Hand-over note after the visit to a maker of roof vents and service hatches for vehicles and farm buildings.

They need a 12 V electric linear actuator: a rod that pushes a flap open and pulls it shut. Gas struts and hand cranks do the job today, and their customers want a switch on the wall. They plan for 50,000 a year.

**Fit.** The brackets exist. Pin centres are 155 mm apart with the flap shut and 205 mm open, within 1 mm. Both ends take 6 mm clevis pins, parallel to each other, in forks 20 mm wide at the rod and 16 mm at the rear. The line between the pins runs midway across a channel 40 mm wide and 85 mm deep, 25 mm above its floor. Mass is at most 0.8 kg.

**Work.** It moves 800 N either way, a full stroke in 8 s or less, at no more than 6 A and 20% duty. With the power off it holds 1,300 N. Snow or a slammed flap may put 2,000 N on it, push or pull, without lasting damage.

**Control.** Their controller only swaps the polarity of two wires. It has an adjustable current limit but reads no position, so the actuator must stop itself at both ends. Fitters will tug the cable, and that must not reach the joints inside.

**Surroundings.** Rain spray and dust to IP54, -20 to 60 °C, no servicing in normal use.

**Price.** They compare us with imports, so our cost ex works has to stay under 15 euros.

**Our means.** We are a normal maker of small drives: machining, presses, moulding, coil winding, board soldering and assembly lines. Within a day's drive we have suppliers of castings, forgings, extrusions, drawn and welded tube, sintered parts, springs, rubber, plating and paint, and the usual catalogue houses for bearings, switches, magnets and screws.

The designer's answer:

**What the flap asks**

1. **Loads.** I size for a little more than the brief: 900 N moving, 8 mm/s, and 2,300 N static either way. Pins at both ends let the actuator swing, so the load stays on the rod's axis.

**Fitting 50 mm of stroke between pins 155 mm apart**

2. **The motor stands beside the tube.** From the bearing web to the rod's eye, the screw, nut and rod take 130 mm. The motor is 86 mm long, so in line with them it gives 216 mm before any gears. Set crosswise on a worm, it fills the 85 mm channel by itself. Side by side on a flat gearbox, its axis is 31.5 mm from the screw's, and 1.5 mm is left between motor and tube.

**Moving the load and holding it without power**

3. **A Tr10 x 2 screw.** A ball screw wastes less power but runs back, so it needs a brake, which the price rules out. At 9 mm pitch diameter the lead angle is atan(2 / 28.3) = 4.0°, which locks at any friction above 0.07. A 3 mm lead needs 0.11, too close to greased plastic on steel.

4. **Three spur stages, 20.4 to 1.** (34/13) x (27/11) x (35/11) = 20.4. Two equal stages need a last wheel of about 50 teeth. At module 0.7 that is 36 mm over the teeth and about 41 mm with running room and walls, too wide for the channel. With friction of 0.15 in the thread, 900 N takes 0.9 N m at the screw. At 80% gear efficiency the motor gives 0.9 / 20.4 / 0.8 = 0.055 N m at 4,900 rpm, or 28 W. At 12 V and 5 A it draws 60 W.

5. **An acetal nut.** Bronze takes more heat but costs more. The acetal nut has 13 turns of thread. Each bears on π/4 x (10² - 8²) = 28 mm², so 2,300 N gives 6.3 MPa.

**Keeping push and pull off the gears**

6. **A thrust bearing on each side of one web.** Push passes from the screw's collar to the upper bearing, pull from a locknut to the lower one. Each F8-16M has a static rating of about 5 kN. A bronze bush between them takes the tooth force. The output gear sits on two flats and carries none of the rod's load.

7. **The path to the rear pin.** The base carries the web and the cover carries the lug. A push presses the two together; a pull hangs on three M3 screws. The two near the lug take 2,300 x 46 / 54.5 / 2 = 970 N each, or 193 MPa on 5.03 mm². The cover is 4.9 mm thick between lug and near screws, and ribs stiffen the base.

8. **The other sections at 2,300 N.**
   - Screw, at the root of its M8 x 1 thread: 36 mm², 64 MPa.
   - Rod, at its M15 thread and a set screw: 73 mm², 31 MPa.
   - Lug, through the pin hole: 95 mm², 24 MPa.
   - Nut, if the whole load crossed its thinnest ring: 60 mm², 38 MPa.

**One tube section that does four jobs**

9. **An extruded aluminium tube, 26 x 32.5 mm.** A plain round tube needs an added key, a switch carrier and end flanges. One extrusion holds two keys for the nut, two screw ports and two slots for the switch strip, which serves the price. The keys see 0.9 N m / (2 x 10.5 mm) = 43 N each.

10. **The eye stays in line.** Rod and nut threads start at fixed angles, and two M3 set screws enter pockets in the nut. The 18 mm rod fits the 20 mm fork, and the lug, 14.4 mm wide, fits the 16 mm one.

**Stopping with only two wires**

11. **Two switches in series with the motor.** Counting turns needs a controller that reads signals. Here a diode across each switch lets the motor run back when the polarity is swapped, and the switch's other contact brakes the motor through a resistor. Diodes and resistor are not in the model yet. A bowed leaf on the nut presses the buttons. Free, it stands 0.5 mm higher than it sits on the switch, so it takes up play. Hard stops lie 2 mm beyond: the screw's collar and a nylon bushing at its tip.

**Spray, dust and a tugged cable**

12. **Every flat gasket has a land that sets its squeeze.** Flat rubber goes from 1 to 0.8 mm and the cover's from 0.75 to 0.6 mm, both 20%. The cap's foam goes from 1.2 to 0.8 mm, 33%. The rod's O-ring, 1.5 mm thick, sits in a 1.2 mm gap, 20%. A sleeve crimped on the cable bears on a fork in the brush housing, ahead of the solder joints.

**Making 50,000 a year**

- Base, cover, motor shield and motor cap: zinc die castings. Zinc fills 1.8 mm walls and is kind to dies, which serves the price; its weight is affordable under 0.8 kg. Walls need draft, and bearing seats need stock for machining.
- Tube: extruded, sawn, tapped and anodised. The ports are open at the side, so the die needs no thin closed cores.
- Rod and lead screw: turned, with run-outs for the threads.
- Nut, front cap, brush housing and tip bushing: moulded. The nut's drive thread and the cap's rod bore are finished on the lathe.
- Three larger gears: sintered steel, with a straight step for each punch. Pinion: brass, hobbed.
- Locknut: cold-formed and tapped. Cam leaf and brush cages: stamped and bent.
- Motor can: turned from steel tube. Shaft: ground. Core: stamped sheets.
- Gaskets, wire guard and film: cut from sheet. Grommet: moulded rubber.
- Armature: wound and varnished. Brush springs: coiled from wire. Switch strip: etched and soldered board. Wire duct: sawn glass-fibre tube.
- Bought: bearings, bushes, gear pins, shims, switches, magnets, commutator, brushes, O-rings, fasteners, wire sleeves, diodes, resistor and cable.

**Order of assembly**

1. Press gear pins, strip sleeve and bush into the base. Fit the upper bearing, screw, lower bearing and locknut; run the locknut up until the end play is gone and lock it.
2. Stake the leaf to the nut and run the nut on. Fit tip bushing, washer and self-locking nut, then the rod and its set screws.
3. Build the motor, threading its three leads through as it is stacked, run it, and screw it to the base from below.
4. Solder the leads to the switch strip. Grease the screw, slide the tube down onto its gasket, push in the film and fit the tube's screws.
5. Fit the front cap with its seal and gasket.
6. Fit wire guard, gears and grease; close the cover.
7. Test stroke, current, speed and load.

**Check against the brief**

- Pin centres 155 and 205 mm: drawn so, but not shown to stay within 1 mm. A trip point 0.3 mm off moves the stop 0.3 / tan 22° = 0.74 mm; the other tolerances and the run-on have still to be added, and the run-on tested.
- Pins and forks: met; 6.2 mm holes, parallel.
- Channel 40 x 85 mm: met by the body; 35 x 71 mm over the grommet, 19.5 mm of it below the pin line. The cable leaves at the channel's open side and, as drawn, stands 62.2 + 1.5 - 60 = 3.7 mm out of it; it must be bent closer.
- Mass 0.8 kg: met, about 0.7 kg.
- 800 N in 8 s at 6 A: to be tested; I expect 6.3 s at 900 N and 5 A.
- 20% duty: to be tested; designed for 25%.
- 1,300 N held unpowered: to be tested, with vibration; the thread locks only above 0.07 friction, so the greased pair's lowest value must be found.
- 2,000 N static: to be tested. At room temperature the sections above stay below yield (C45 about 340 MPa, 6061-T6 240, zinc 200, acetal 65), but bending of the castings, preload and prying at the M3 screws, and creep of the nut at 60 °C must be worked out before release.
- Stops itself at both ends: two switches in the layout, the diodes and resistor not drawn and still to be given places on the strip; trip points and braking to be tested.
- Cable tug, IP54 and -20 to 60 °C: to be tested.
- No servicing: to be tested; screw and gears are greased for life, but the brushes wear.
- 15 euros: not costed; parts and labour have to be priced. The single tube section, zinc castings, moulded nut and plain screw serve it.

Trade-offs and open points:
- There is no clutch or thermal cut-out. A jam in mid-stroke could reach about 5 kN, an estimate, before a fuse blows, so the controller's limit must be set to 5 A. That force is over twice what I size for, so this stays open until the buyer confirms the setting.
- The switches cannot be adjusted; if the stops can miss the 1 mm, that must change.
- Taking the motor off means unsoldering three leads.
- The pinch points at the pins have no guard; the buyer has yet to say who fits one.

design.py (build123d, millimetres) builds the pieces and their assembly, and ends with product, the parts list, where each made piece names the folder of its shop programs. Its other words: bodies: what moves as one, the first standing still; joins: how the copies of a body hold; joints: a tree, each at 0 in the pose drawn; after: joints that move first; stops: copies that meet at the end of a range; couples: gears, screws, belts and cables; followers: pushed along until they touch; cables: drawn only; order: each copy with the way it comes from, and how far; show: about six seconds of the product at work; stands: false if it is held, hung or bolted down; mounted: what a wall, door or bench holds; along: threaded on before the wire is fixed; in_place: wound, tied or threaded where it sits; carries: the load of its use; yearly: how many are made in a year; spec: the ratings, loads, sizes and flows of such a product; harnesses: wires and cables with their ends, holds and runs, cut to length; fills: oil, gas, sand, potting or vacuum in a vessel, not drawn. Part 1 of 2:

FILE: design.py
"""12 V linear actuator: 50 mm stroke, 900 N. The lead screw stands on the z axis, the motor beside it at -x."""
from math import acos, atan2, cos, degrees, dist, pi, radians, sin, tan

from build123d import *


STROKE, CLOSED, OVERRUN = 50, 155, 2  # the hard stops lie OVERRUN beyond the switches
PIN_HOLE = 6.2  # for 6 mm clevis pins, ISO 2341
DRAFT, CORE_DRAFT, MOULD_DRAFT, STOCK, ROOT_R = 1, 2, 0.6, 0.3, 0.4  # cast and moulded walls lean and have filleted roots

# Gaskets, free and squeezed. Inside each one a land takes the force of the screws
GASKET, FOAM, GASKET_GAP, GASKET_W, LAND = 1, 1.2, 0.8, 1, 1.1
SEAM, SEAM_GAP, SEAM_EYE = 0.75, 0.6, 5.1

# Gearbox
MOTOR_X, BOX_W, BOX_END, BOX_CORNER, WALL = -31.5, 35, 19.5, 10.5, 1.8
LUG_W, LUG_H, LUG_CHAMFER, Z_LUG_HOLE = 14, 14, 3, 7
COVER_H, BASE_H, TRAY_H, PAD_H = 12.9, 5.5, 3.5, 1.7
SLAB_H, SLAB_X, HAUNCH_H, GEAR_ROOM = 4.9, -13, 9, 0.6  # the cover is thick between its lug and the near screws
Z_BASE = LUG_H + COVER_H + SEAM_GAP
Z_ROOF, Z_DECK = Z_BASE + TRAY_H, Z_BASE + BASE_H
COVER_SCREWS = [(8.5, 14), (8.5, -14), (-46, 0)]
NOTCHES, NOTCH_D, NOTCH_H = [(9, 15.2), (9, -15.2), (-47.3, 0)], 9, 2.8
PILOT_D, PILOT_H = 2.7, 4.8  # for M3 thread-forming screws
EAR_ANGLES = (225, 135)
EAR_W, EAR_H, EAR_R, EAR_SEAT, Z_EAR_SCREW, EAR_SCREW_L = 9.4, 12.5, 18.6, 18.2, 40, 8
GUARD_T, GUARD_X, GUARD_Y, GUARD_SCREWS = 0.8, (-37, 5), 5, [(-8.2, 9.8), (-22.5, 9.8)]  # it shuts the wires' trough
RIBS = [(MOTOR_X, 0, 12.8), (-23, 10.2, 3.8), (-23, -10.2, 3.8)]  # x and y of the far end, and width; they carry a pull along the base
STRIP_WAY = (14.6, 0)  # the leads pass here to the switch strip

# Gears as (teeth, module, shift): 20.4 to 1 in three stages
PINION, WHEEL_1 = (13, 0.5, 0.4), (34, 0.5, -0.4)
PINION_1, WHEEL_2 = (11, 0.7, 0.35), (27, 0.7, -0.35)
PINION_2, OUTPUT = (11, 0.7, 0.35), (35, 0.7, -0.35)
BACKLASH, CENTRE_PLAY, END_FLOAT, FACE_GAP, SHIM = 0.08, 0.06, 0.4, 0.7, 0.2
PIN_D, PIN_L, PIN_PRESS, PIN_RUN, Z_PIN, Z_GEARS = 3, 18, 2.98, 3.03, 13.3, 16.2
GEAR_1_H, WHEEL_1_W, GEAR_2_H, WHEEL_2_W, PINION_W, OUTPUT_W = 10.5, 3, 6.8, 2.6, 4, 3.6
Z_OUTPUT = Z_GEARS + WHEEL_2_W + FACE_GAP
GEAR_2_ANGLE = 161

# A thrust bearing on each side of the base's web takes the push and the pull (static rating about 5 kN); a bush takes the tooth force
THRUST, THRUST_WASHER, THRUST_PLAY = (8, 16, 5), 1.5, 0.2  # F8-16M: bore, outside, height
SCREW_BUSH, WEB_H, HUB_D, WEB_BOSS_D = (8, 11, 4), 4.2, 21.5, 18
LOCKNUT_D, LOCKNUT_FLATS, LOCKNUT_H = 13, 12, 3.8  # M8 x 1; it is run up until the end play is gone
Z_LOCKNUT = Z_OUTPUT + OUTPUT_W + 0.1
Z_WEB = Z_LOCKNUT + LOCKNUT_H + THRUST[2]
Z_COLLAR = Z_WEB + WEB_H + THRUST[2]

# Tube, cap and rod
TUBE_R, TUBE_TAPER, TUBE_CORNER, TUBE_WALL, TUBE_L, CAP_H = 13, 21, 3, 1.4, 107.5, 9.7
Z_TUBE = Z_DECK + PAD_H + GASKET_GAP
Z_CAP = Z_TUBE + TUBE_L + GASKET_GAP
PORTS, PORT_D, PORT_TAP = [(13, 5.6), (13, -5.6)], 2.05, 10  # M2.5
KEY_W, KEY_R, SPIGOT_H, CAP_SEAT, CAP_POCKET = 5, 9.5, 3.8, 6.7, (14.6, 0)
ROD_D, ROD_L, ROD_TIP = 18, 107.5, 7.5
ROD_LEAD, EYE_CHAMFER = (0.4, 1.5), 0.3  # the seal slides on over these
GUIDE_D, ROD_CORD, GLAND_D, GLAND_W, GLAND_Z = 18.2, 1.5, 20.4, 2, 7.5  # O-ring 18 x 1.5
ROD_THREAD, ROD_PITCH, ROD_BORE_L, ROD_TAP = 15, 1, 90, 23  # M15 x 1
# The rod's thread and the nut's start at fixed angles: screwed tight, the eye is in line with the lug and two set screws enter pockets in the nut
SET_D, SET_L, SET_R, SET_Z = 3, 3, 6.2, (4, 11)  # M3 x 3; they work as shear pins, and are run in lightly with threadlocker
Z_ROD = Z_LUG_HOLE + CLOSED + ROD_TIP - ROD_L

# Lead screw Tr10 x 2 (ISO 2904), which locks itself, and its nut
SCREW_D, LEAD, THREAD_ANGLE, THREAD_DEPTH, ROOT_FLAT = 10, 2, 30, 1.25, 0.6
NUT_BORE, NUT_MAJOR, NUT_FLAT, NUT_MOUTH, NUT_CHAMFER = 8, 10.5, 0.85, 10.7, 0.9
NUT_UP, NUT_DOWN, NUT_THREAD, FLANGE_H, JAW_W, JAW_H = 21, 16, 27, 3, 10.2, 9
COLLAR_D, COLLAR_H, RELIEF = 12.5, Z_ROD - NUT_DOWN - OVERRUN - Z_COLLAR, 4
Z_THREAD, Z_TIP = Z_COLLAR + COLLAR_H + 2, Z_ROD + NUT_UP + STROKE + OVERRUN
TIP_SEAT, BUSHING_H, TIP_D, WASHER_T, TIP_NUT_H, TIP_END = 7.4, 4, 6, 1.6, 7, 1.5  # M6
FINE_PITCH, RUN_OUT = 1, 1.5  # the threads at both ends run out under a washer, which so stays centred
SEAT_D, SEAT_FLATS, SEAT_PLAY = 6, 4.5, 0.06
CLIP_D, CLIP_T, CLIP_GROOVE = 4, 0.7, 0.8  # DIN 6799

# Limit switches on their strip, whose edges lie in two slots of the tube
STRIP_X, STRIP_T, STRIP_W, STRIP_L, STRIP_SLOT, STRIP_LEAD = 17.5, 0.8, 10.6, TUBE_L - 0.2, 0.95, 1.5
SWITCH_L, SWITCH_W, SWITCH_H, SWITCH_PITCH, BUTTON_OFF = 12.8, 5.8, 6.5, 5.08, 2.5
BUTTON_TRAVEL, BUTTON_TRIP = 0.85, 0.35
CAM_X = STRIP_X - STRIP_T - SWITCH_H
BUTTON_X = CAM_X - BUTTON_TRAVEL
# The cam is a bowed leaf on the nut that rides on the switch's case and so presses the button home. Free, it stands 0.5 higher;
# at 6 N/mm it still gives 2 N against the button's 1.5 with the nut 0.2, the tube 0.15 and the trip point 0.3 off
BED_X, CAM_T, CAM_W, CAM_BEND, CAM_ANGLE, CAM_FREE = 8, 0.1, 5.6, 0.5, 22, 5.5
CAM_ROOT, CAM_FLAT, CAM_FOOT, CAM_PEGS = 3.7, 1.2, 0.7, [(2.2, 1.4), (2.2, -1.4)]
CAM_RISE, CAM_LEAD = CAM_X - BED_X - CAM_T, 1.45  # a switch trips CAM_LEAD before the flat reaches it
CAM_RAMP = CAM_RISE / tan(radians(CAM_ANGLE))
Z_CAM = Z_ROD - CAM_ROOT - CAM_RAMP
Z_BUTTONS = (Z_CAM - CAM_FLAT - CAM_LEAD, Z_CAM + CAM_LEAD + STROKE)
SWITCH_AT = [z + BUTTON_OFF - Z_TUBE for z in Z_BUTTONS]
SWITCH_PINS = [(k * SWITCH_PITCH, 0) for k in (-1, 0, 1)]
WIRE_PADS, STRIP_HOLE = [(7.6, y) for y in (2.4, 0, -2.4)], 1.15
FILM_W, FILM_T, RECESS_W, RECESS_H = 8.6, 0.2, 9, 1

# Motor
MOTOR_D, CAN_BORE, MOTOR_TURN, TIE_R = 34, 31, -15, 13.6
SHIELD_H, CAN_L, HOUSING_H, END_H, BOSS_D, BOSS_H = 4.2, 57.8, 14, 3.2, 11, 4.4
Z_CAN = Z_DECK + SHIELD_H + GASKET_GAP
Z_HOUSING = Z_CAN + CAN_L + GASKET_GAP
Z_END = Z_HOUSING + HOUSING_H + GASKET_GAP
TIES, TIE_L, TIE_TAP, TIE_DRILL, TIE_WASHER = [(TIE_R, 0), (-TIE_R, 0)], 78, 4.7, 5.6, 0.3
CABLE_D = 3  # two cores of 1.15 for 5 A in a jacket of 0.35
Z_CABLE, GROMMET_W, GROMMET_R, GROMMET_BORE, NOTCH_W = 108, 6, 20, 2.6, 4.2
CABLE_STOP, FORK_R, FORK_W, FORK_T, STRUT_T = (4.8, 2.9, 2.5), 10.1, 6.6, 1.6, 1  # a sleeve crimped on the jacket bears on a fork of the brush housing
CAN_KEY_W, CAN_KEY_R, CAN_KEY_ANGLE = 3, 15.9, 90  # one keyway in the can times its magnets to the brushes
SHIELD_FOOT = (0.15, 1)
MOUNTS, REGISTER_D, LIP_H = [(0, 10.5), (0, -10.5)], 9, 3.5
SHIELD_RING, SHIELD_GROOVE = (30, 1), 1.3  # O-ring 30 x 1
WIRE_ANGLE, WIRE_R, WIRE_HOLE_D, SLEEVE = 156.3, 12.2, 4, (4, 2)  # the sleeves grip the three wires
DUCT_D, DUCT_BORE, DUCT_L, Z_DUCT = 3, 2.6, 51, 44  # it takes them past the armature, bonded to the can beside a magnet
DUCT_R = (CAN_BORE - DUCT_D) / 2 - 0.03
MOTOR_BEARING, MOTOR_SEAT, SHOULDER_D = (3, 7, 3), 7.02, 5.6  # ISO 15 size 683; it slides into its seat and is bonded there
BUSH, END_SEAT, END_POCKET = (3, 6, 4), 5.5, 4.8  # ISO 2795
SHAFT_D, SHAFT_L, SHAFT_PRESS, SHAFT_GLUE, Z_SHAFT = 3.004, 93.5, 2.985, 3.03, 23.4  # 3 k5
CORE_D, CORE_L, Z_CORE, SLOTS, TOOTH_W, SLOT_R, COIL_END = 24, 38, 49, 7, 2.2, (4, 10.8), 6.5
MAGNET_T, MAGNET_L, MAGNET_ARC, COMMUTATOR_D = 3.1, 42, 120, 9
FLOOR_T, BRUSH_W, BRUSH_END, FENCE_H = 1.8, 4, 10.5, 8  # the fence keeps the wires off the commutator
PIGTAIL_D, PIGTAIL_X, PIGTAIL_H, CAGE_SLOT = 0.8, 9.2, 6, (10.8, 1.2)  # the braid runs in a slot of the cage's roof as the brush moves
CAGE_T, CAGE_IN, CAGE_X, CAGE_BACK, CAGE_FOOT, CAGE_TAB = 0.3, 4.15, (5.5, 13.2), 14, 6.6, 3.4
PEGS, PEG_D, PEG_HEAD = [(9.5, 4.8), (9.5, -4.8)], 1.5, (2.6, 0.7)
SPRING_D, SPRING_WIRE, SPRING_FREE, SPRING_L = 3, 0.3, 6, CAGE_BACK - BRUSH_END

LOW = (Align.CENTER, Align.CENTER, Align.MIN)
CUT, O, DOWN = Mode.SUBTRACT, [(0, 0)], Rot(180, 0, 0)
MOTOR, BED = Pos(MOTOR_X, 0) * Rot(0, 0, MOTOR_TURN), Pos(BED_X, 0) * Rot(0, 90, 0)


def polar(r, angle):
    return r * cos(radians(angle)), r * sin(radians(angle))


def on_motor(x, y):
    """A place on the motor, in the gearbox's x and y."""
    return tuple((MOTOR * Pos(x, y)).position)[:2]


def centres(a, b):
    return (a[0] + b[0]) * a[1] / 2 + CENTRE_PLAY


def tip_circle(teeth, module, shift):
    return module * (teeth + 2 + 2 * shift)


def bearing_of(a, b):
    return degrees(atan2(b[1] - a[1], b[0] - a[0]))


def gear_1_place():
    """The first gear pin lies at its centre distances from the motor and from the second pin."""
    a, b, c = centres(PINION, WHEEL_1), centres(PINION_1, WHEEL_2), dist(AXIS, GEAR_2)
    x, y = polar(a, bearing_of(AXIS, GEAR_2) - degrees(acos((a * a + c * c - b * b) / (2 * a * c))))
    return MOTOR_X + x, y


AXIS, GEAR_2 = (MOTOR_X, 0), polar(centres(PINION_2, OUTPUT), GEAR_2_ANGLE)
GEAR_1, WIRE_HOLE = gear_1_place(), polar(WIRE_R, WIRE_ANGLE)
PIN_BOSSES = [(GEAR_1, Z_GEARS + GEAR_1_H + SHIM + END_FLOAT), (GEAR_2, Z_GEARS + GEAR_2_H + SHIM + END_FLOAT)]


def rounds(places, d, z0, z1, draft=0, mode=Mode.ADD):
    """Bosses or holes along z: d across at z0, narrowing toward z1 by the draft."""
    r = [d / 2, d / 2 - abs(z1 - z0) * tan(radians(draft))][:: 1 if z1 > z0 else -1]
    with Locations(*[(x, y, min(z0, z1)) for x, y in places]):
        if draft:
            Cone(*r, abs(z1 - z0), align=LOW, mode=mode)
        else:
            Cylinder(d / 2, abs(z1 - z0), align=LOW, mode=mode)


def bosses(places, d, z0, z1, draft=CORE_DRAFT):
    """Cast bosses that rise from a wall at z0, with a fillet at the root."""
    with BuildPart(mode=Mode.PRIVATE) as boss:
        rounds(O, d + 3 * ROOT_R, z0, z0 + (z0 - z1) / 20)
        rounds(O, d, z0, z1, draft)
        fillet(boss.edges().filter_by(GeomType.CIRCLE).filter_by_position(Axis.Z, z0 - 0.01, z0 + 0.01).sort_by(SortBy.RADIUS)[0], ROOT_R)
    with Locations(*places):
        add(boss.part)


def turned(profile, mode=Mode.ADD):
    """Revolves an outline of (radius, z) about z."""
    with BuildSketch(Plane.XZ, mode=Mode.PRIVATE) as section:
        Polygon(*profile, align=None)
    revolve(section.sketch, Axis.Z, mode=mode)


def oblong(x, length, width):
    """A rectangle whose middle lies at x."""
    with BuildSketch() as outline, Locations((x, 0)):
        Rectangle(length, width)
    return outline.sketch


def hanging(outline, z0, z1, draft):
    """An outline at z0, drawn down to z1 with draft."""
    return Pos(0, 0, z0) * DOWN * extrude(outline, z0 - z1, taper=draft, mode=Mode.PRIVATE)


def box_outline(inset=0):
    r, end = BOX_W / 2 - inset, BOX_END - inset
    corner = BOX_CORNER - inset * (2 - 2**0.5)
    with BuildSketch() as outline:
        with BuildLine():
            side = [(MOTOR_X, -r), (end - corner, -r), (end, corner - r)]
            Polyline(*side, *[(x, -y) for x, y in side[::-1]])
            ThreePointArc((MOTOR_X, r), (MOTOR_X - r, 0), (MOTOR_X, -r))
        make_face()
        fillet(outline.vertices().group_by(Axis.X)[-1], 4 - inset)
    return outline.sketch


def tube_outline(inset=0):
    """Round about the rod, drawn out toward +x for the switches."""
    r, end = TUBE_R - inset, BOX_END - inset
    x, y = polar(r, 90 - TUBE_TAPER)
    tip = y - (end - x) * tan(radians(TUBE_TAPER))
    with BuildSketch() as outline:
        with BuildLine():
            Polyline((x, -y), (end, -tip), (end, tip), (x, y))
            ThreePointArc((x, y), (-r, 0), (x, -y))
        make_face()
        fillet(outline.vertices().group_by(Axis.X)[-1], TUBE_CORNER - 1.5 * inset)
    return outline.sketch


def make_gear_base(machined=True):
    """Die casting; z = 0 is its rim. The tray underneath holds the wires above the gears."""
    seat, pad, stock = Z_WEB - Z_BASE, Z_TUBE - Z_BASE, 0 if machined else STOCK
    with BuildPart() as base:
        extrude(box_outline(), BASE_H, taper=DRAFT)
        extrude(Pos(0, 0, BASE_H) * tube_outline(0.1), PAD_H, taper=DRAFT)
        extrude(Pos(0, 0, BASE_H + PAD_H) * tube_outline(LAND), GASKET_GAP)
        with BuildPart(mode=CUT) as tray:
            extrude(box_outline(WALL), TRAY_H, taper=CORE_DRAFT)
            with BuildSketch(mode=Mode.PRIVATE) as ribs:
                for x, y, width in RIBS:
                    SlotCenterPoint(((x - 1.5) / 2, y), (x, y), width)
            add(hanging(ribs.sketch, TRAY_H, 0, CORE_DRAFT), mode=CUT)
            fillet(tray.edges().group_by(Axis.Z)[-1], ROOT_R)
            rounds(COVER_SCREWS, 5.4, TRAY_H, 0, CORE_DRAFT, CUT)
        bosses(O, HUB_D, TRAY_H, 0)
        bosses(GUARD_SCREWS, 5.4, TRAY_H, 0)
        rounds(O, WEB_BOSS_D, pad, seat + WEB_H + stock, CORE_DRAFT)
        for place, z in PIN_BOSSES:
            bosses([place], 6.8, TRAY_H, z - Z_BASE)
        for angle in EAR_ANGLES:
            with BuildSketch(Plane.XY.offset(BASE_H).rotated((0, 0, angle))):
                Polygon((11, -EAR_W / 2), (EAR_R, -EAR_W / 2), (EAR_R, EAR_W / 2), (11, EAR_W / 2), align=None)
                Circle(TUBE_R + 0.05, mode=CUT)
                fillet(vertices().group_by(Axis.X)[-1], 0.8)
            ear = extrude(amount=EAR_H, taper=DRAFT, mode=Mode.PRIVATE)
            rim = ear.edges().group_by(Axis.Z)[-1].sort_by_distance((0, 0, 0))[1:]
            add(ear.chamfer(0.5, None, rim))
            with Locations(Rot(0, 0, angle) * Pos(TUBE_R, 0, BASE_H)):
                Box(2, EAR_W - 1.5, PAD_H, align=LOW)
        rounds([on_motor(*WIRE_HOLE)], WIRE_HOLE_D, TRAY_H, BASE_H, DRAFT, CUT)
        rounds([STRIP_WAY], WIRE_HOLE_D, -1, pad, DRAFT, CUT)
        if not machined:
            with BuildPart(mode=CUT) as pocket:
                rounds(O, THRUST[1] + THRUST_PLAY - 2 * STOCK, 0, seat - STOCK, CORE_DRAFT)
                fillet(pocket.edges().group_by(Axis.Z)[-1], ROOT_R)
            rounds(O, SCREW_BUSH[1] - 2 * STOCK, seat - STOCK, seat + WEB_H + STOCK, CORE_DRAFT, CUT)
            rounds([AXIS], REGISTER_D - 2 * STOCK, 0, BASE_H, CORE_DRAFT, CUT)
        else:
            rounds(O, THRUST[1] + THRUST_PLAY, 0, seat, mode=CUT)
            rounds(O, SCREW_BUSH[1], seat, seat + WEB_H, mode=CUT)
            rounds([AXIS], REGISTER_D, 0, BASE_H, mode=CUT)
            rounds([GEAR_1, GEAR_2], PIN_PRESS, -5, Z_PIN + PIN_L + 0.5 - Z_BASE, mode=CUT)
            rounds(COVER_SCREWS + GUARD_SCREWS, PILOT_D, 0, PILOT_H, mode=CUT)
            rounds([on_motor(*p) for p in MOUNTS], 3.4, TRAY_H, BASE_H, mode=CUT)
            rounds(PORTS, 2.7, TRAY_H, pad, mode=CUT)
            with Locations(*[radial(a, EAR_SEAT, Z_EAR_SCREW - Z_BASE) for a in EAR_ANGLES]):
                Cone(0.85, 3.85, 3, mode=CUT)
                Cylinder(1.35, 11, mode=CUT)
    return base.part


def radial(angle, r, z):
    """A place at radius r whose own z points outward."""
    return Rot(0, 0, angle) * Pos(r, 0, z) * Rot(0, 90, 0)


def make_gear_cover(machined=True):
    """Die casting with the rear lug; z = 0 is its flat back."""
    pad, hole = Z_GEARS - SHIM - LUG_H, Z_PIN - 0.7 - LUG_H
    with BuildPart() as cover:
        add(hanging(box_outline(), COVER_H, 0, DRAFT))
        fillet(cover.edges().group_by(Axis.Z)[0], 0.8)
        with BuildPart(mode=CUT) as room:
            add(hanging(box_outline(WALL), COVER_H, WALL, DRAFT))
            fillet(room.edges().group_by(Axis.Z)[0], ROOT_R)
            with BuildSketch(Plane.XY.offset(WALL)):
                with Locations((SLAB_X, 0)):
                    Rectangle(BOX_END - SLAB_X, BOX_W + 6, align=(Align.MIN, Align.CENTER))
                with Locations(GEAR_2):
                    Circle(tip_circle(*WHEEL_2) / 2 + GEAR_ROOM, mode=CUT)
            extrude(amount=SLAB_H - WALL, taper=CORE_DRAFT, mode=CUT)
            with BuildPart(mode=CUT):
                rounds(NOTCHES[:2], NOTCH_D + 6, SLAB_H, HAUNCH_H, CORE_DRAFT)
                rounds(O, tip_circle(*OUTPUT) + 2 * GEAR_ROOM + 0.2, HAUNCH_H, SLAB_H, DRAFT, CUT)
            rounds(COVER_SCREWS, 5.8, WALL, COVER_H, DRAFT, CUT)
            rounds(NOTCHES[2:], NOTCH_D + 2.8, WALL, SLAB_H, CORE_DRAFT, CUT)
        with BuildSketch(Plane.XY.offset(COVER_H)):
            add(box_outline(LAND) - box_outline(WALL))
            with Locations(*COVER_SCREWS):
                Circle(SEAM_EYE / 2 + 0.2, mode=CUT)
        extrude(amount=SEAM_GAP)
        rounds(NOTCHES, NOTCH_D, 0, NOTCH_H, CORE_DRAFT, CUT)
        with BuildSketch(mode=Mode.PRIVATE) as lug:
            Rectangle(LUG_W + 0.4, LUG_W + 0.4)
            chamfer(lug.vertices(), LUG_CHAMFER)
        add(hanging(lug.sketch, 0, -LUG_H, DRAFT))
        fillet([e for e in cover.edges().filter_by_position(Axis.Z, -0.01, 0.01) if e.center().length < LUG_W * 0.7], 1)
        fillet(cover.edges().group_by(Axis.Z)[0], 0.6)
        rounds(O, 10, SLAB_H, SLAB_H - 0.6, 10, CUT)  # clears the retaining ring
        rounds(O, SEAT_D + 1.5, SLAB_H, -1, 10, CUT)  # clears the lead screw and cores the lug's root
        bosses([GEAR_1, GEAR_2], 6.2, 0, hole - 1, 10)  # blind ends of the gear pins
        rounds([GEAR_1, GEAR_2], 2 * PIN_D, WALL, pad)
        if machined:
            rounds([GEAR_1, GEAR_2], PIN_RUN, hole, pad, mode=CUT)
            rounds(COVER_SCREWS, 3.2, NOTCH_H, COVER_H, mode=CUT)
            with Locations(radial(90, 0, Z_LUG_HOLE - LUG_H)):
                Cylinder(PIN_HOLE / 2, 2 * LUG_W, mode=CUT)
    return cover.part


def make_cover_gasket():
    with BuildPart() as gasket:
        with BuildSketch():
            add(box_outline())
            add(box_outline(GASKET_W), mode=CUT)
            with Locations(*COVER_SCREWS):
                Circle(SEAM_EYE / 2)
                Circle(1.6, mode=CUT)
        extrude(amount=SEAM)
    return gasket.part


def make_wire_guard():
    """Lies under the base's trough, between the wires and the gears."""
    with BuildPart() as guard:
        with BuildSketch():
            with Locations((GUARD_X[0], GUARD_Y)):
                Rectangle(GUARD_X[1] - GUARD_X[0], BOX_W, align=Align.MIN)
            add(box_outline(WALL + 0.3), mode=Mode.INTERSECT)
            Circle(THRUST[1] / 2 + 0.6, mode=CUT)
            with Locations(GEAR_2):
                Circle(3.8, mode=CUT)
        extrude(amount=GUARD_T)
        rounds(GUARD_SCREWS, 3.2, 0, GUARD_T, mode=CUT)
    return guard.part


def gear_outline(teeth, module, shift):
    """Involute teeth of 20 degrees, one of them on +x."""
    pitch, involute = teeth * module / 2, lambda a: tan(a) - a
    base, root = pitch * cos(radians(20)), pitch + module * (shift - 1.25)
    half = (module * (pi / 2 + 2 * shift * tan(radians(20))) - BACKLASH / 2) / (2 * pitch) + involute(radians(20))
    radii = [root + module * (0.1 + 2.15 * k / 5) for k in range(6)]
    flank = [(r, degrees(half - involute(acos(min(base / r, 1))))) for r in radii]
    with BuildSketch() as outline:
        with BuildLine():
            for k in range(teeth):
                at, step = k * 360 / teeth, 360 / teeth
                up, down = ([polar(r, at + side * a) for r, a in flank] for side in (-1, 1))
                Spline(*up)
                Line(up[-1], down[-1])
                Spline(*down)
                ThreePointArc(down[0], polar(root, at + step / 2), polar(radii[0], at + step - flank[0][1]))
        make_face()
    return outline.sketch


def make_first_gear(bore=PIN_RUN):
    """The wheel stands on z = 0; a hub carries the pinion past the last stage."""
    with BuildPart() as gear:
        extrude(gear_outline(*WHEEL_1), WHEEL_1_W, dir=(0, 0, 1))
        rounds(O, 10.5, 0, GEAR_1_H - WHEEL_2_W - FACE_GAP)
        extrude(gear_outline(*PINION_1), GEAR_1_H, dir=(0, 0, 1))
        rounds(O, bore, 0, GEAR_1_H, mode=CUT)
    return gear.part


def make_second_gear(bore=PIN_RUN):
    with BuildPart() as gear:
        extrude(gear_outline(*WHEEL_2), WHEEL_2_W, dir=(0, 0, 1))
        extrude(gear_outline(*PINION_2), GEAR_2_H, dir=(0, 0, 1))
        rounds(O, bore, 0, GEAR_2_H, mode=CUT)
    return gear.part


def make_pinion():
    with BuildPart() as pinion:
        extrude(gear_outline(*PINION), PINION_W, dir=(0, 0, 1))
        rounds(O, SHAFT_PRESS, 0, PINION_W, mode=CUT)
    return pinion.part


def make_output_gear():
    with BuildPart() as gear:
        extrude(gear_outline(*OUTPUT), OUTPUT_W, dir=(0, 0, 1))
        with BuildSketch():
            Circle(SEAT_D / 2)
            Rectangle(SEAT_D, SEAT_FLATS, mode=Mode.INTERSECT)
            fillet(vertices().filter_by(lambda v: abs(v.Y) > 1), 0.5)
        extrude(amount=OUTPUT_W, mode=CUT)
    return gear.part


def screw_profile():
    """(radius, z) of the lead screw's gear end and of its long end; z = 0 is the collar's face on the upper thrust bearing."""
    seat, journal, crest, clip, stud = (SEAT_D - SEAT_PLAY) / 2, THRUST[0] / 2, SCREW_D / 2, CLIP_D / 2, TIP_D / 2
    root, gear, tip = crest - THREAD_DEPTH - 0.1, Z_OUTPUT - Z_COLLAR, Z_TIP - Z_COLLAR
    end, shoulder = gear - CLIP_GROOVE - TIP_END, gear + OUTPUT_W
    washer, start = tip + BUSHING_H, COLLAR_H + RELIEF
    top = washer + WASHER_T + TIP_NUT_H + TIP_END
    short = [(seat - 0.4, end), (seat, end + 0.4), (seat, gear - CLIP_GROOVE), (clip, gear - CLIP_GROOVE), (clip, gear),
             (seat, gear), (seat, shoulder), (journal - 0.6, shoulder), (journal, shoulder + 0.6), (journal, 0), (COLLAR_D / 2, 0)]
    long = [(COLLAR_D / 2, COLLAR_H), (root, COLLAR_H), (root, start), (crest, start), (crest, tip - 0.8), (crest - 0.8, tip),
            (TIP_SEAT / 2, tip), (TIP_SEAT / 2, washer), (stud, washer), (stud, top - 0.6), (stud - 0.6, top)]
    return short, long


def cut_thread(floor, mouth, flat, z0, z1):
    """Cuts a right-hand trapezoidal groove from the radius mouth to the radius floor, turn by turn from z0, where it lies on +y."""
    wide = flat / 2 + abs(mouth - floor) * tan(radians(THREAD_ANGLE / 2))
    with BuildPart(mode=Mode.PRIVATE) as turn:
        with BuildSketch(Plane.XZ):
            Polygon((floor, -flat / 2), (mouth, -wide), (mouth, wide), (floor, flat / 2), align=None)
        sweep(path=Helix(LEAD, LEAD, floor, mode=Mode.PRIVATE), is_frenet=True)
    for k in range(int((z1 - z0) / LEAD) + 1):
        add(Pos(0, 0, z0 + k * LEAD) * Rot(0, 0, 90) * turn.part, mode=CUT)


def make_lead_screw():
    short, long = screw_profile()
    with BuildPart() as screw:
        turned([(0, short[0][1]), *short, *long, (0, long[-1][1])])
        cut_thread(SCREW_D / 2 - THREAD_DEPTH, SCREW_D / 2 + 0.2, ROOT_FLAT, Z_THREAD - Z_COLLAR, Z_TIP + 1 - Z_COLLAR)
        with Locations(*[(0, side * (SEAT_FLATS - SEAT_PLAY + SEAT_D) / 2, short[0][1]) for side in (1, -1)]):
            Box(SEAT_D, SEAT_D, short[6][1] - short[0][1], align=LOW, mode=CUT)
    return screw.part


def make_locknut():
    with BuildPart() as nut:
        with BuildSketch():
            Circle(LOCKNUT_D / 2)
            Rectangle(LOCKNUT_D, LOCKNUT_FLATS, mode=Mode.INTERSECT)
            Circle(THRUST[0] / 2, mode=CUT)
        extrude(amount=LOCKNUT_H)
    return nut.part


def pegs(places, z, thickness, staked):
    """Pegs that rise from z through a sheet: as moulded, or with their heads."""
    top = z + thickness
    if staked:
        rounds(places, PEG_D, z, top)
        rounds(places, PEG_HEAD[0], top, top + PEG_HEAD[1])
    else:
        rounds(places, PEG_D, z, top + PEG_HEAD[1] * (PEG_HEAD[0] / PEG_D) ** 2)


def make_drive_nut(threaded=True, staked=True):
    """z = 0 is the face that bears on the rod. Two jaws ride on the tube's keys; the cam spring lies on a flat bed."""
    floor = NUT_UP - NUT_THREAD
    with BuildPart(mode=Mode.PRIVATE) as studs:
        pegs(CAM_PEGS, 0, CAM_T, staked)
    with BuildPart() as nut:
        rounds(O, 2 * (TUBE_R - TUBE_WALL - 0.2), 0, -JAW_H, MOULD_DRAFT)
        with BuildSketch(mode=Mode.PRIVATE) as jaws, Locations(*[Rot(0, 0, a) for a in EAR_ANGLES]):
            Rectangle(TUBE_R, JAW_W, align=(Align.MIN, Align.CENTER))
        with BuildPart(mode=Mode.INTERSECT):
            add(hanging(jaws.sketch, 0, -JAW_H, MOULD_DRAFT))
            rounds(O, 2 * TUBE_R, -FLANGE_H, 0)
        for r, height in ((KEY_R - 0.3, JAW_H), (NUT_MOUTH / 2, JAW_H - FLANGE_H)):
            with BuildSketch(Plane.XY.offset(-JAW_H)), Locations(*[Rot(0, 0, a) * Pos(r, 0) for a in EAR_ANGLES]):
                Rectangle(TUBE_R, KEY_W + 0.45, align=(Align.MIN, Align.CENTER))
            extrude(amount=height, taper=MOULD_DRAFT, mode=CUT)
        rounds(O, ROD_THREAD, 0, NUT_UP)
        rounds(O, ROD_THREAD, 0, -NUT_DOWN, MOULD_DRAFT)
        add(hanging(oblong(BED_X - 1, 4, CAM_W + 1), 0, -NUT_DOWN, MOULD_DRAFT))
        with Locations((BED_X, 0)):
            Box(TUBE_R, 2 * TUBE_R, 2 * NUT_UP, align=(Align.MIN, Align.CENTER, Align.MAX), mode=CUT)
        add(BED * studs.part)
        with Locations(*[radial(180, SET_R, z) for z in SET_Z]):
            Cylinder(SET_D / 2 + 0.025, SET_L, align=LOW, mode=CUT)
        rounds(O, NUT_MOUTH + 0.2, -NUT_DOWN, floor, MOULD_DRAFT, CUT)
        rounds(O, NUT_MOUTH, NUT_UP, NUT_UP - NUT_CHAMFER, 60, CUT)
        if threaded:
            rounds(O, NUT_BORE, floor, NUT_UP, mode=CUT)
            cut_thread(NUT_MAJOR / 2, NUT_BORE / 2 - 0.2, NUT_FLAT, Z_THREAD + 3.5 * LEAD - Z_ROD, NUT_UP + 2)
        else:
            rounds(O, NUT_BORE - 0.1, NUT_UP, floor, MOULD_DRAFT, CUT)
    return nut.part


def make_cam_spring():
    """As it sits on a switch. Its root is staked to the nut, and its foot slides."""
    crest, low, high = CAM_ROOT + CAM_RAMP, CAM_T / 2, CAM_T / 2 + CAM_RISE
    foot = crest + CAM_FLAT + CAM_RAMP
    with BuildPart() as leaf:
        with BuildSketch(Plane.XZ):
            with BuildLine():
                FilletPolyline((0, low), (CAM_ROOT, low), (crest, high), (crest + CAM_FLAT, high), (foot, low), (foot + CAM_FOOT, low), radius=CAM_BEND + low)
            trace(line_width=CAM_T)
        extrude(amount=CAM_W / 2, both=True)
        rounds(CAM_PEGS, PEG_D + 0.1, 0, CAM_T, mode=CUT)
    return leaf.part


def make_tip_bushing():
    with BuildPart() as bushing:
        rounds(O, ROD_THREAD - ROD_PITCH - 0.3, 0, BUSHING_H, DRAFT)
        rounds(O, TIP_SEAT + 0.2, 0, BUSHING_H, mode=CUT)
    return bushing.part


def make_rod():
    r, bore = ROD_D / 2, (ROD_THREAD - ROD_PITCH) / 2
    with BuildPart() as rod:
        turned([(ROD_THREAD / 2, 0), (r - 0.3, 0), (r, 0.3), (r, ROD_L - ROD_LEAD[1]), (r - ROD_LEAD[0], ROD_L), (0, ROD_L),
                (0, ROD_BORE_L + bore / tan(radians(59))), (bore, ROD_BORE_L), (bore, ROD_TAP), (ROD_THREAD / 2, ROD_TAP)])
        with Locations(radial(90, 0, ROD_L - ROD_TIP)):
            Cylinder(PIN_HOLE / 2, 2 * ROD_D, mode=CUT)
        with Locations(*[radial(a, r, ROD_L - ROD_TIP) for a in (90, -90)]):
            Cone(PIN_HOLE / 2 + EYE_CHAMFER - 1, PIN_HOLE / 2 + EYE_CHAMFER + 1, 2, mode=CUT)
        with Locations(*[radial(180, 0, z) for z in SET_Z]):
            Cylinder(SET_D / 2, ROD_D, align=LOW, mode=CUT)
    return rod.part


def tube_section():
    """Two keys for the nut, two open screw ports with a slot for the switch strip behind each, and a recess for its film"""
    with BuildSketch() as room:
        add(tube_outline(TUBE_WALL))
        with Locations(*[Rot(0, 0, a) * Pos(KEY_R + 2, 0) for a in EAR_ANGLES]):
            RectangleRounded(4, KEY_W, 0.4, mode=CUT)
        with Locations((STRIP_X, 0)):
            Rectangle(2, TUBE_R, align=(Align.MIN, Align.CENTER), mode=CUT)
            RectangleRounded(2 * RECESS_H, RECESS_W, 0.2)
        for x, y in PORTS:
            with Locations((STRIP_X - STRIP_SLOT - 3, 7.6 * y / abs(y))):
                RectangleRounded(6, 8, 0.5, mode=CUT)
            with Locations((x, y)):
                Circle(PORT_D / 2)
                Rectangle(3, 1.1, align=(Align.MAX, Align.CENTER))
    return tube_outline() - room.sketch


def make_outer_tube():
    with BuildPart() as tube:
        extrude(tube_section(), TUBE_L, dir=(0, 0, 1))
        rounds(PORTS, 2.5, 0, PORT_TAP, mode=CUT)
        rounds(PORTS, 2.5, TUBE_L - PORT_TAP, TUBE_L, mode=CUT)
        with Locations(*[radial(a, TUBE_R - 2, Z_EAR_SCREW - Z_TUBE) for a in EAR_ANGLES]):
            Cylinder(1.25, 5, mode=CUT)
    return tube.part


def make_tube_gasket(thickness=GASKET):
    with BuildPart() as gasket:
        extrude(tube_outline() - tube_outline(GASKET_W), thickness)
    return gasket.part


def make_cap_gasket():
    return make_tube_gasket(FOAM)


def make_front_cap(machined=True):
    """Guides and seals the rod; z = 0 lies on its gasket. The screw heads seal on the acetal."""
    with BuildPart() as cap:
        extrude(tube_outline(), CAP_H, taper=MOULD_DRAFT)
        fillet(cap.edges().group_by(Axis.Z)[-1], 0.3)
        extrude(tube_outline(LAND), -GASKET_GAP)
        with BuildSketch(Plane.XY.offset(-SPIGOT_H)):
            Circle(TUBE_R - TUBE_WALL - 0.1)
            with Locations(*[Rot(0, 0, a) * Pos(KEY_R, 0) for a in EAR_ANGLES], (9, 0)):
                Rectangle(8, KEY_W + 0.6, mode=CUT)
            with Locations((10, 0)):
                Rectangle(10, 30, mode=CUT)
        extrude(amount=SPIGOT_H)
        rounds([CAP_POCKET], 6, -GASKET_GAP, CAP_H - 2.2, DRAFT, CUT)
        rounds([(9.3, 7.3), (9.3, -7.3)], 2.4, -GASKET_GAP, CAP_SEAT - 1.2, DRAFT, CUT)  # keeps the walls even
        rounds(PORTS, 2.8, -GASKET_GAP, CAP_SEAT, MOULD_DRAFT, CUT)
        rounds(PORTS, 4.7, CAP_SEAT, CAP_H, mode=CUT)
        if machined:
            rounds(O, GUIDE_D, -SPIGOT_H, CAP_H, mode=CUT)
            rounds(O, GLAND_D, GLAND_Z - GLAND_W / 2, GLAND_Z + GLAND_W / 2, mode=CUT)
        else:
            rounds(O, GUIDE_D - STOCK, -SPIGOT_H, CAP_H, MOULD_DRAFT, CUT)
    return cap.part


def make_switch_strip():
    with BuildPart() as strip:
        Box(STRIP_L, STRIP_W, STRIP_T, align=(Align.MIN, Align.CENTER, Align.MIN))
        chamfer(strip.edges().filter_by(Axis.Z).group_by(Axis.X)[-1], STRIP_LEAD)
        rounds([(at + x, y) for at in SWITCH_AT for x, y in SWITCH_PINS] + WIRE_PADS, STRIP_HOLE, 0, STRIP_T, mode=CUT)
    return strip.part


def make_insulating_film():
    """Lies between the tube and the strip's solder joints, which are trimmed to 0.4."""
    with BuildPart() as film:
        Box(STRIP_L, FILM_W, FILM_T, align=(Align.MIN, Align.CENTER, Align.MIN))
    return film.part


def can_key():
    return Rot(0, 0, CAN_KEY_ANGLE) * oblong(CAN_KEY_R - 0.7, 1.35, CAN_KEY_W)


def make_motor_shield(machined=True):
    """Front end of the motor; z = 0 lies on the gear base."""
    top, seat = SHIELD_H + LIP_H, SHIELD_H - MOTOR_BEARING[2]
    with BuildPart() as shield:
        rounds(O, MOTOR_D, SHIELD_H, 0, DRAFT)
        chamfer(shield.edges().group_by(Axis.Z)[0], *SHIELD_FOOT, reference=shield.faces().sort_by(Axis.Z)[0])
        add(ring(sum(SHIELD_RING) + SHIELD_GROOVE, sum(SHIELD_RING) - SHIELD_GROOVE, GASKET_GAP), mode=CUT)
        rounds(O, MOTOR_D - 2 * LAND, SHIELD_H, SHIELD_H + GASKET_GAP)
        rounds(O, REGISTER_D - 0.06, 0, -1.8, DRAFT)
        rounds(O, CAN_BORE - 0.06, SHIELD_H, top, DRAFT)
        extrude(Pos(0, 0, SHIELD_H) * can_key(), LIP_H, taper=DRAFT)
        with BuildPart(mode=CUT) as room:
            rounds(O, CAN_BORE - 3, top, SHIELD_H, 3)
            fillet(room.edges().group_by(Axis.Z)[0], ROOT_R)
            rounds(TIES + MOUNTS, 5.4, SHIELD_H, top, 3, CUT)
        rounds(O, SHOULDER_D, seat, -1.8, CORE_DRAFT, CUT)
        rounds([WIRE_HOLE], WIRE_HOLE_D, top, 0, DRAFT, CUT)
        if machined:
            rounds(O, MOTOR_SEAT, seat, SHIELD_H, mode=CUT)
            rounds(TIES, 2, top - TIE_TAP, top, mode=CUT)
            rounds(TIES, 1.6, top - TIE_DRILL, top, mode=CUT)
            rounds(MOUNTS, 3, 0, top, mode=CUT)
        else:
            rounds(O, MOTOR_BEARING[1] - 2 * STOCK, SHIELD_H, seat, 3, CUT)
    return shield.part


def can_lips():
    """A land under z = 0, and two arcs that centre a piece in the 31 mm bore and leave the tie screws and wires free."""
    with BuildPart(mode=Mode.PRIVATE) as lips:
        rounds(O, CAN_BORE - 0.08, 0, -3, DRAFT)
        add(hanging(oblong(0, 20, MOTOR_D), 0, -3, CORE_DRAFT), mode=Mode.INTERSECT)
        rounds(O, MOTOR_D - 2 * LAND, -GASKET_GAP, 0)
        rounds(O, CAN_BORE - 3, -3, 0, 3, CUT)
    return lips.part


def make_motor_cap(machined=True):
    with BuildPart() as cap:
        rounds(O, MOTOR_D, 0, END_H, DRAFT)
        rounds(O, BOSS_D, END_H, END_H + BOSS_H, CORE_DRAFT)
        fillet(cap.edges().filter_by(GeomType.CIRCLE).filter_by_position(Axis.Z, 1, 10), 0.4)
        add(can_lips())
        rounds(O, END_POCKET, END_SEAT, END_SEAT + 0.7, 5, CUT)
        rounds(TIES, 2.5, -GASKET_GAP, END_H, CORE_DRAFT, CUT)
        if machined:
            rounds(O, BUSH[1], 0, END_SEAT, mode=CUT)
        else:
            rounds(O, BUSH[1] - 2 * STOCK, 0, END_SEAT, 3, CUT)
    return cap.part


def ring(outside, bore, height):
    with BuildPart() as piece:
        rounds(O, outside, 0, height)
        rounds(O, bore, 0, height, mode=CUT)
    return piece.part


def make_motor_can():
    """The magnets are bonded in a fixture that locates on the keyway, and magnetised in the finished motor."""
    with BuildPart() as can:
        add(ring(MOTOR_D, CAN_BORE, CAN_L))
        Box(CAN_KEY_R, CAN_KEY_W, CAN_L, align=(Align.MIN, Align.CENTER, Align.MIN), mode=CUT)
    return can.part


def make_wire_duct():
    return ring(DUCT_D, DUCT_BORE, DUCT_L)


def make_motor_gasket():
    return ring(MOTOR_D, MOTOR_D - 2 * GASKET_W, GASKET)


def make_brush_spring():
    return ring(SPRING_D, SPRING_D - 2 * SPRING_WIRE, SPRING_L)


def make_brush_housing(staked=True):
    """A ring whose floor carries the brush cages on four pegs; the grommet slides into the notch, and the cable into the fork."""
    cable, hole, toward_cable = Z_CABLE - Z_HOUSING, COMMUTATOR_D + 3, Rot(0, 0, 180 - MOTOR_TURN)
    with BuildPart() as fork:
        extrude(oblong(FORK_R + FORK_T / 2, FORK_T + 0.2, FORK_W), HOUSING_H, taper=MOULD_DRAFT)
        extrude(oblong(FORK_R + 3.2, 5, STRUT_T), 2 * cable - HOUSING_H - 0.8, taper=MOULD_DRAFT)
        add(hanging(oblong(FORK_R, 8, CABLE_D + 0.2), HOUSING_H, cable, MOULD_DRAFT), mode=CUT)
        with Locations(radial(0, FORK_R, cable)):
            Cylinder(CABLE_D / 2 + 0.05, 8, mode=CUT)
    with BuildPart() as fence:
        rounds(O, hole + 2.4, 0, FENCE_H, MOULD_DRAFT)
        extrude(oblong(0, MOTOR_D, 2 * CAGE_X[0] - 1), FENCE_H, taper=MOULD_DRAFT, mode=Mode.INTERSECT)
    with BuildPart() as housing:
        rounds(O, MOTOR_D, 0, HOUSING_H, MOULD_DRAFT)
        rounds(O, CAN_BORE, HOUSING_H, FLOOR_T, MOULD_DRAFT, CUT)
        add(can_lips())
        add(hanging(Rot(0, 0, -2 * CAN_KEY_ANGLE) * can_key(), 0, -3, DRAFT))
        add([toward_cable * fork.part, fence.part])
        rounds(O, hole, FENCE_H, 0, MOULD_DRAFT, CUT)
        rounds(TIES, 2.4, -GASKET_GAP, FLOOR_T, mode=CUT)
        rounds([polar(DUCT_R - 0.2, WIRE_ANGLE)], DUCT_D, -GASKET_GAP, FLOOR_T, mode=CUT)
        add(toward_cable * hanging(oblong(MOTOR_D / 2, 6, NOTCH_W), HOUSING_H, 2 * cable - HOUSING_H, MOULD_DRAFT), mode=CUT)
        pegs([(y, side * x) for x, y in PEGS for side in (1, -1)], FLOOR_T, CAGE_T, staked)
    return housing.part


def make_brush_cage():
    """A hat section along x, which counts from the motor's axis; the tab at its back seats the spring.
    Spring and brush slide in from the front once it is staked."""
    side, top, foot, bend = (CAGE_IN + CAGE_T) / 2, CAGE_IN + CAGE_T / 2, CAGE_T / 2, 1.5 * CAGE_T
    with BuildPart() as cage:
        with BuildSketch(Plane.YZ.offset(CAGE_X[0])):
            with BuildLine():
                FilletPolyline((-CAGE_FOOT, foot), (-side, foot), (-side, top), (side, top), (side, foot), (CAGE_FOOT, foot), radius=bend)
            trace(line_width=CAGE_T)
        extrude(amount=CAGE_X[1] - CAGE_X[0], dir=(1, 0, 0))
        with BuildSketch(Plane.XZ):
            with BuildLine():
                FilletPolyline((CAGE_X[1], top), (CAGE_BACK + foot, top), (CAGE_BACK + foot, CAGE_T), radius=bend)
            trace(line_width=CAGE_T)
        extrude(amount=CAGE_TAB / 2, both=True)
        rounds(PEGS, PEG_D + 0.1, 0, CAGE_T, mode=CUT)
        Box(*CAGE_SLOT, 2 * CAGE_IN, align=(Align.MIN, Align.CENTER, Align.MIN), mode=CUT)
    return cage.part


def make_grommet():
    """The cable runs along x; grooves at both sides take the brush housing's wall."""
    half = Z_HOUSING + HOUSING_H - Z_CABLE + 0.15
    with BuildPart() as grommet:
        with BuildSketch(Plane.XY.offset(-half)):
            Circle(MOTOR_D / 2 - 0.15)
            Circle(CAN_BORE / 2, mode=CUT)
        wall = extrude(amount=2 * half, mode=Mode.PRIVATE)
        with Locations((GROMMET_R - 3, 0, -half)):
            Box(6, GROMMET_W, 2 * half + 0.6, align=LOW)
        fillet(grommet.edges().group_by(Axis.X)[-1], 0.5)
        add(wall, mode=CUT)
        with Locations((GROMMET_R - 3.5, 0, -half)):
            Box(4, NOTCH_W + 0.3, 2 * half, align=LOW)
        rounds(O, MOTOR_D, half, half + 1, mode=CUT)
        with Locations(radial(0, GROMMET_R, 0)):
            Cylinder(GROMMET_BORE / 2, 14, mode=CUT)
    return grommet.part


def make_motor_shaft():
    with BuildPart() as shaft:
        rounds(O, SHAFT_D, 0, SHAFT_L)
        chamfer(shaft.edges().filter_by(GeomType.CIRCLE), 0.2)
    return shaft.part


def slot_outline(liner=0):
    with BuildSketch() as slots:
        Circle(SLOT_R[1] - liner)
        Circle(SLOT_R[0] + liner, mode=CUT)
        with PolarLocations(CORE_D / 4, SLOTS):
            Rectangle(CORE_D / 2, TOOTH_W + 2 * liner, mode=CUT)
    return slots.sketch


def make_armature_core():
    with BuildPart() as core:
        with BuildSketch():
            Circle(CORE_D / 2)
            Circle(SHAFT_GLUE / 2, mode=CUT)
            add(slot_outline(), mode=CUT)
            with PolarLocations(CORE_D / 2, SLOTS, 180 / SLOTS):
                Rectangle(4, 1.6, mode=CUT)
        extrude(amount=CORE_L)
    return core.part


def make_armature_winding():
    with BuildPart() as winding:
        rounds(O, 2 * SLOT_R[1], -COIL_END, CORE_L + COIL_END)
        fillet(winding.edges().filter_by(GeomType.CIRCLE), 5)
        rounds(O, SHAFT_D + 2, -COIL_END, CORE_L + COIL_END, mode=CUT)
        rounds(O, CORE_D, 0, CORE_L, mode=CUT)
        extrude(slot_outline(0.15), CORE_L, dir=(0, 0, 1))
    return winding.part


# Bought parts


def make_magnet():
    with BuildPart() as magnet:
        with BuildSketch(Plane.XZ), Locations((CAN_BORE / 2 - 0.03, 0)):
            Rectangle(MAGNET_T, MAGNET_L, align=(Align.MAX, Align.MIN))
        revolve(axis=Axis.Z, revolution_arc=MAGNET_ARC)
    return magnet.part


def make_commutator():
    r = COMMUTATOR_D / 2
    with BuildPart() as commutator:
        turned([(SHAFT_PRESS / 2, 0), (r + 1, 0), (r + 1, 2), (r, 2), (r, 10), (r - 0.6, 11), (SHAFT_PRESS / 2, 11)])
        with PolarLocations(r + 0.5, SLOTS):
            Box(2, 0.4, 11, align=LOW, mode=CUT)
    return commutator.part


def make_brush():
    with BuildPart() as brush:
        Box(BRUSH_END - 3, BRUSH_W, BRUSH_W, align=(Align.MIN, Align.CENTER, Align.MIN))
        chamfer(brush.edges().filter_by(Axis.X), 0.3)
        rounds([(-3, 0)], COMMUTATOR_D, 0, BRUSH_W, mode=CUT)
    return Pos(3, 0, 0) * brush.part


def make_pigtail():
    """Rises from the brush and loops over to the outside of the cage's wall, where it is soldered."""
    side = (CAGE_IN + PIGTAIL_D) / 2 + CAGE_T
    with BuildPart() as braid:
        with BuildSketch(Plane.XY.offset(PIGTAIL_H)), Locations((PIGTAIL_X, 0)):
            Circle(PIGTAIL_D / 2)
        revolve(axis=Axis((PIGTAIL_X, -side / 2, PIGTAIL_H), (1, 0, 0)), revolution_arc=180)
        rounds([(PIGTAIL_X, 0)], PIGTAIL_D, BRUSH_W, PIGTAIL_H)
        rounds([(PIGTAIL_X, -side)], PIGTAIL_D, BRUSH_W / 2, PIGTAIL_H)
    return braid.part


def make_switch():
    with BuildPart() as switch:
        Box(SWITCH_L, SWITCH_W, SWITCH_H, align=LOW)
        rounds(SWITCH_PINS, 0.9, -STRIP_T - 0.4, 0)
        with Locations((-BUTTON_OFF, 0, SWITCH_H)):
            Box(1.7, 2.6, 6, mode=CUT)
    return switch.part


def make_button():
    """z = 0 is its rounded tip."""
    with BuildPart() as button:
        Box(1.6, 2.5, 2.9, align=(Align.CENTER, Align.CENTER, Align.MAX))
        fillet(button.edges().filter_by(Axis.Y).group_by(Axis.Z)[-1], 0.75)
    return button.part


def o_ring(bore, cord):
    return Torus((bore + cord) / 2, cord / 2)


def make_tip_nut():
    with BuildPart() as nut:
        with BuildSketch():
            RegularPolygon(5, 6, major_radius=False)
        extrude(amount=5.2)
        rounds(O, 9.4, 5.2, TIP_NUT_H, 20)
        rounds(O, TIP_D, 0, TIP_NUT_H, mode=CUT)
    return nut.part


def make_set_screw():
    with BuildPart() as piece:
        rounds(O, SET_D, -SET_L, 0)
        chamfer(piece.edges().group_by(Axis.Z)[0], 0.35)
        with BuildSketch():
            RegularPolygon(0.75, 6, major_radius=False)
        extrude(amount=-1.2, mode=CUT)
    return piece.part


def bearing_rings(bore, outside, width):
    split = bore + 0.32 * (outside - bore)
    with BuildPart() as outer:
        add(ring(outside, split + 0.1, width))
        for z in (0, width - 0.3):
            rounds(O, outside - 0.3 * (outside - bore), z, z + 0.3, mode=CUT)
    return ring(split, bore, width), outer.part


def thrust_rings(bore, outside, height):
    """The shaft's washer, and the housing's washer with the caged balls on top."""
    with BuildPart() as housing:
        add(ring(outside, bore + THRUST_PLAY, THRUST_WASHER))
        add(ring(outside - 1, bore + 1, height - THRUST_WASHER))
    return ring(outside - THRUST_PLAY, bore, THRUST_WASHER), housing.part


def bush(bore, outside, length):
    return ring(outside + 0.02, bore + 0.04, length)


def make_clip():
    with BuildPart() as clip:
        add(ring(9, CLIP_D, CLIP_T))
        Box(5, CLIP_D - 0.6, CLIP_T, align=(Align.MIN, Align.CENTER, Align.MIN), mode=CUT)
    return clip.part


def make_dowel():
    with BuildPart() as dowel:
        rounds(O, PIN_D, 0, PIN_L)
        chamfer(dowel.edges().filter_by(GeomType.CIRCLE), 0.25)
    return dowel.part


def screw(d, length, head_d, head_h, key=0):
    """With a hexagon socket if key is given, else with a cross recess."""
    with BuildPart() as piece:
        rounds(O, head_d, 0, head_h)
        fillet(piece.edges().group_by(Axis.Z)[-1], 0.2 if head_h >= d else 0.6 * head_h)
        rounds(O, d, -length, 0)
        chamfer(piece.edges().group_by(Axis.Z)[0], 0.12 * d)
        with BuildSketch(Plane.XY.offset(head_h)):
            if key:
                RegularPolygon(key / 2, 6, major_radius=False)
            else:
                Rectangle(d, d / 4)
                Rectangle(d / 4, d)
        extrude(amount=-0.55 * head_h, mode=CUT)
    return piece.part

def make_ear_screw():
    """Raised countersunk head; z = 0 is its rim."""
    with BuildPart() as piece:
        turned([(0, -EAR_SCREW_L), (0.95, -EAR_SCREW_L), (1.25, 0.3 - EAR_SCREW_L), (1.25, -1.1),
                (2.35, 0), (2.35, 0.3), (1.8, 0.7), (1, 0.95), (0, 1)])
        with BuildSketch(Plane.XY.offset(1)):
            Rectangle(2.8, 0.6)
            Rectangle(0.6, 2.8)
        extrude(amount=-1.5, mode=CUT)
    return piece.part


def meshed(angle, a, gear_a, b, gear_b):
    """The turn of the gear at b that puts it in mesh with the gear at a, which is turned by angle."""
    way = bearing_of(a, b)
    return way + 180 + (180 - (angle - way) * gear_a[0]) / gear_b[0]


if __name__ == "__main__":
    STRIP = Location(Plane((STRIP_X, 0, Z_TUBE), x_dir=(0, 0, 1), z_dir=(-1, 0, 0)))
    BRUSHES = [MOTOR * Pos(0, 0, Z_HOUSING + FLOOR_T) * Rot(0, 0, a) for a in (90, -90)]
    FRONT = MOTOR * Pos(0, 0, Z_DECK + SHIELD_H - MOTOR_BEARING[2])
    WEB = [Pos(0, 0, Z_WEB + WEB_H), Pos(0, 0, Z_WEB) * DOWN]
    turn_2 = meshed(0, (0, 0), OUTPUT, GEAR_2, PINION_2)
    turn_1 = meshed(turn_2, GEAR_2, WHEEL_2, GEAR_1, PINION_1)
    turn_0 = meshed(turn_1, GEAR_1, WHEEL_1, AXIS, PINION)
    shaft_ring, housing_ring = thrust_rings(*THRUST)
    small_inner, small_outer = bearing_rings(*MOTOR_BEARING)
    dowel, shim, switch, button = make_dowel(), ring(2 * PIN_D, PIN_D + 0.05, SHIM), make_switch(), make_button()
    gasket, magnet, cage, brush, spring = make_motor_gasket(), make_magnet(), make_brush_cage(), make_brush(), make_brush_spring()
    cover_screw, guard_screw, motor_screw = screw(3, 15, 5.6, 2.4), screw(3, 5, 5.6, 2.4), screw(3, 8, 5.6, 2.4)
    ear_screw, port_screw, tie_screw = make_ear_screw(), screw(2.5, 16, 4.5, 2.5, 2), screw(2, TIE_L, 4, 1.6)
    tube_screw, washer, set_screw, pigtail = screw(2.5, 12, 4.5, 2.5, 2), ring(4.5, 2.2, TIE_WASHER), make_set_screw(), make_pigtail()
    assembly = Compound(children=[
        Pos(0, 0, Z_BASE) * make_gear_base(),  # Gear base-1
        Pos(0, 0, LUG_H) * make_gear_cover(),  # Gear cover-1
        Pos(0, 0, Z_BASE - (SEAM + SEAM_GAP) / 2) * make_cover_gasket(),  # Cover gasket-1
        *[Pos(*p, LUG_H + NOTCH_H) * DOWN * cover_screw for p in COVER_SCREWS],  # Cover screw
        *[Pos(*p, Z_PIN) * dowel for p in (GEAR_1, GEAR_2)],  # Gear pin
        *[Pos(*p, z) * shim for p, top in PIN_BOSSES for z in (top - SHIM, Z_GEARS - SHIM)],  # Shim
        Pos(*AXIS, Z_SHAFT) * Rot(0, 0, turn_0) * make_pinion(),  # Pinion-1
        Pos(*GEAR_1, Z_GEARS + GEAR_1_H) * Rot(0, 0, turn_1) * DOWN * make_first_gear(),  # First gear-1
        Pos(*GEAR_2, Z_GEARS) * Rot(0, 0, turn_2) * make_second_gear(),  # Second gear-1
        Pos(0, 0, Z_OUTPUT) * make_output_gear(),  # Output gear-1
        *[place * housing_ring for place in WEB],  # Thrust bearing housing ring
        *[place * Pos(0, 0, THRUST[2] - THRUST_WASHER) * shaft_ring for place in WEB],  # Thrust bearing shaft ring
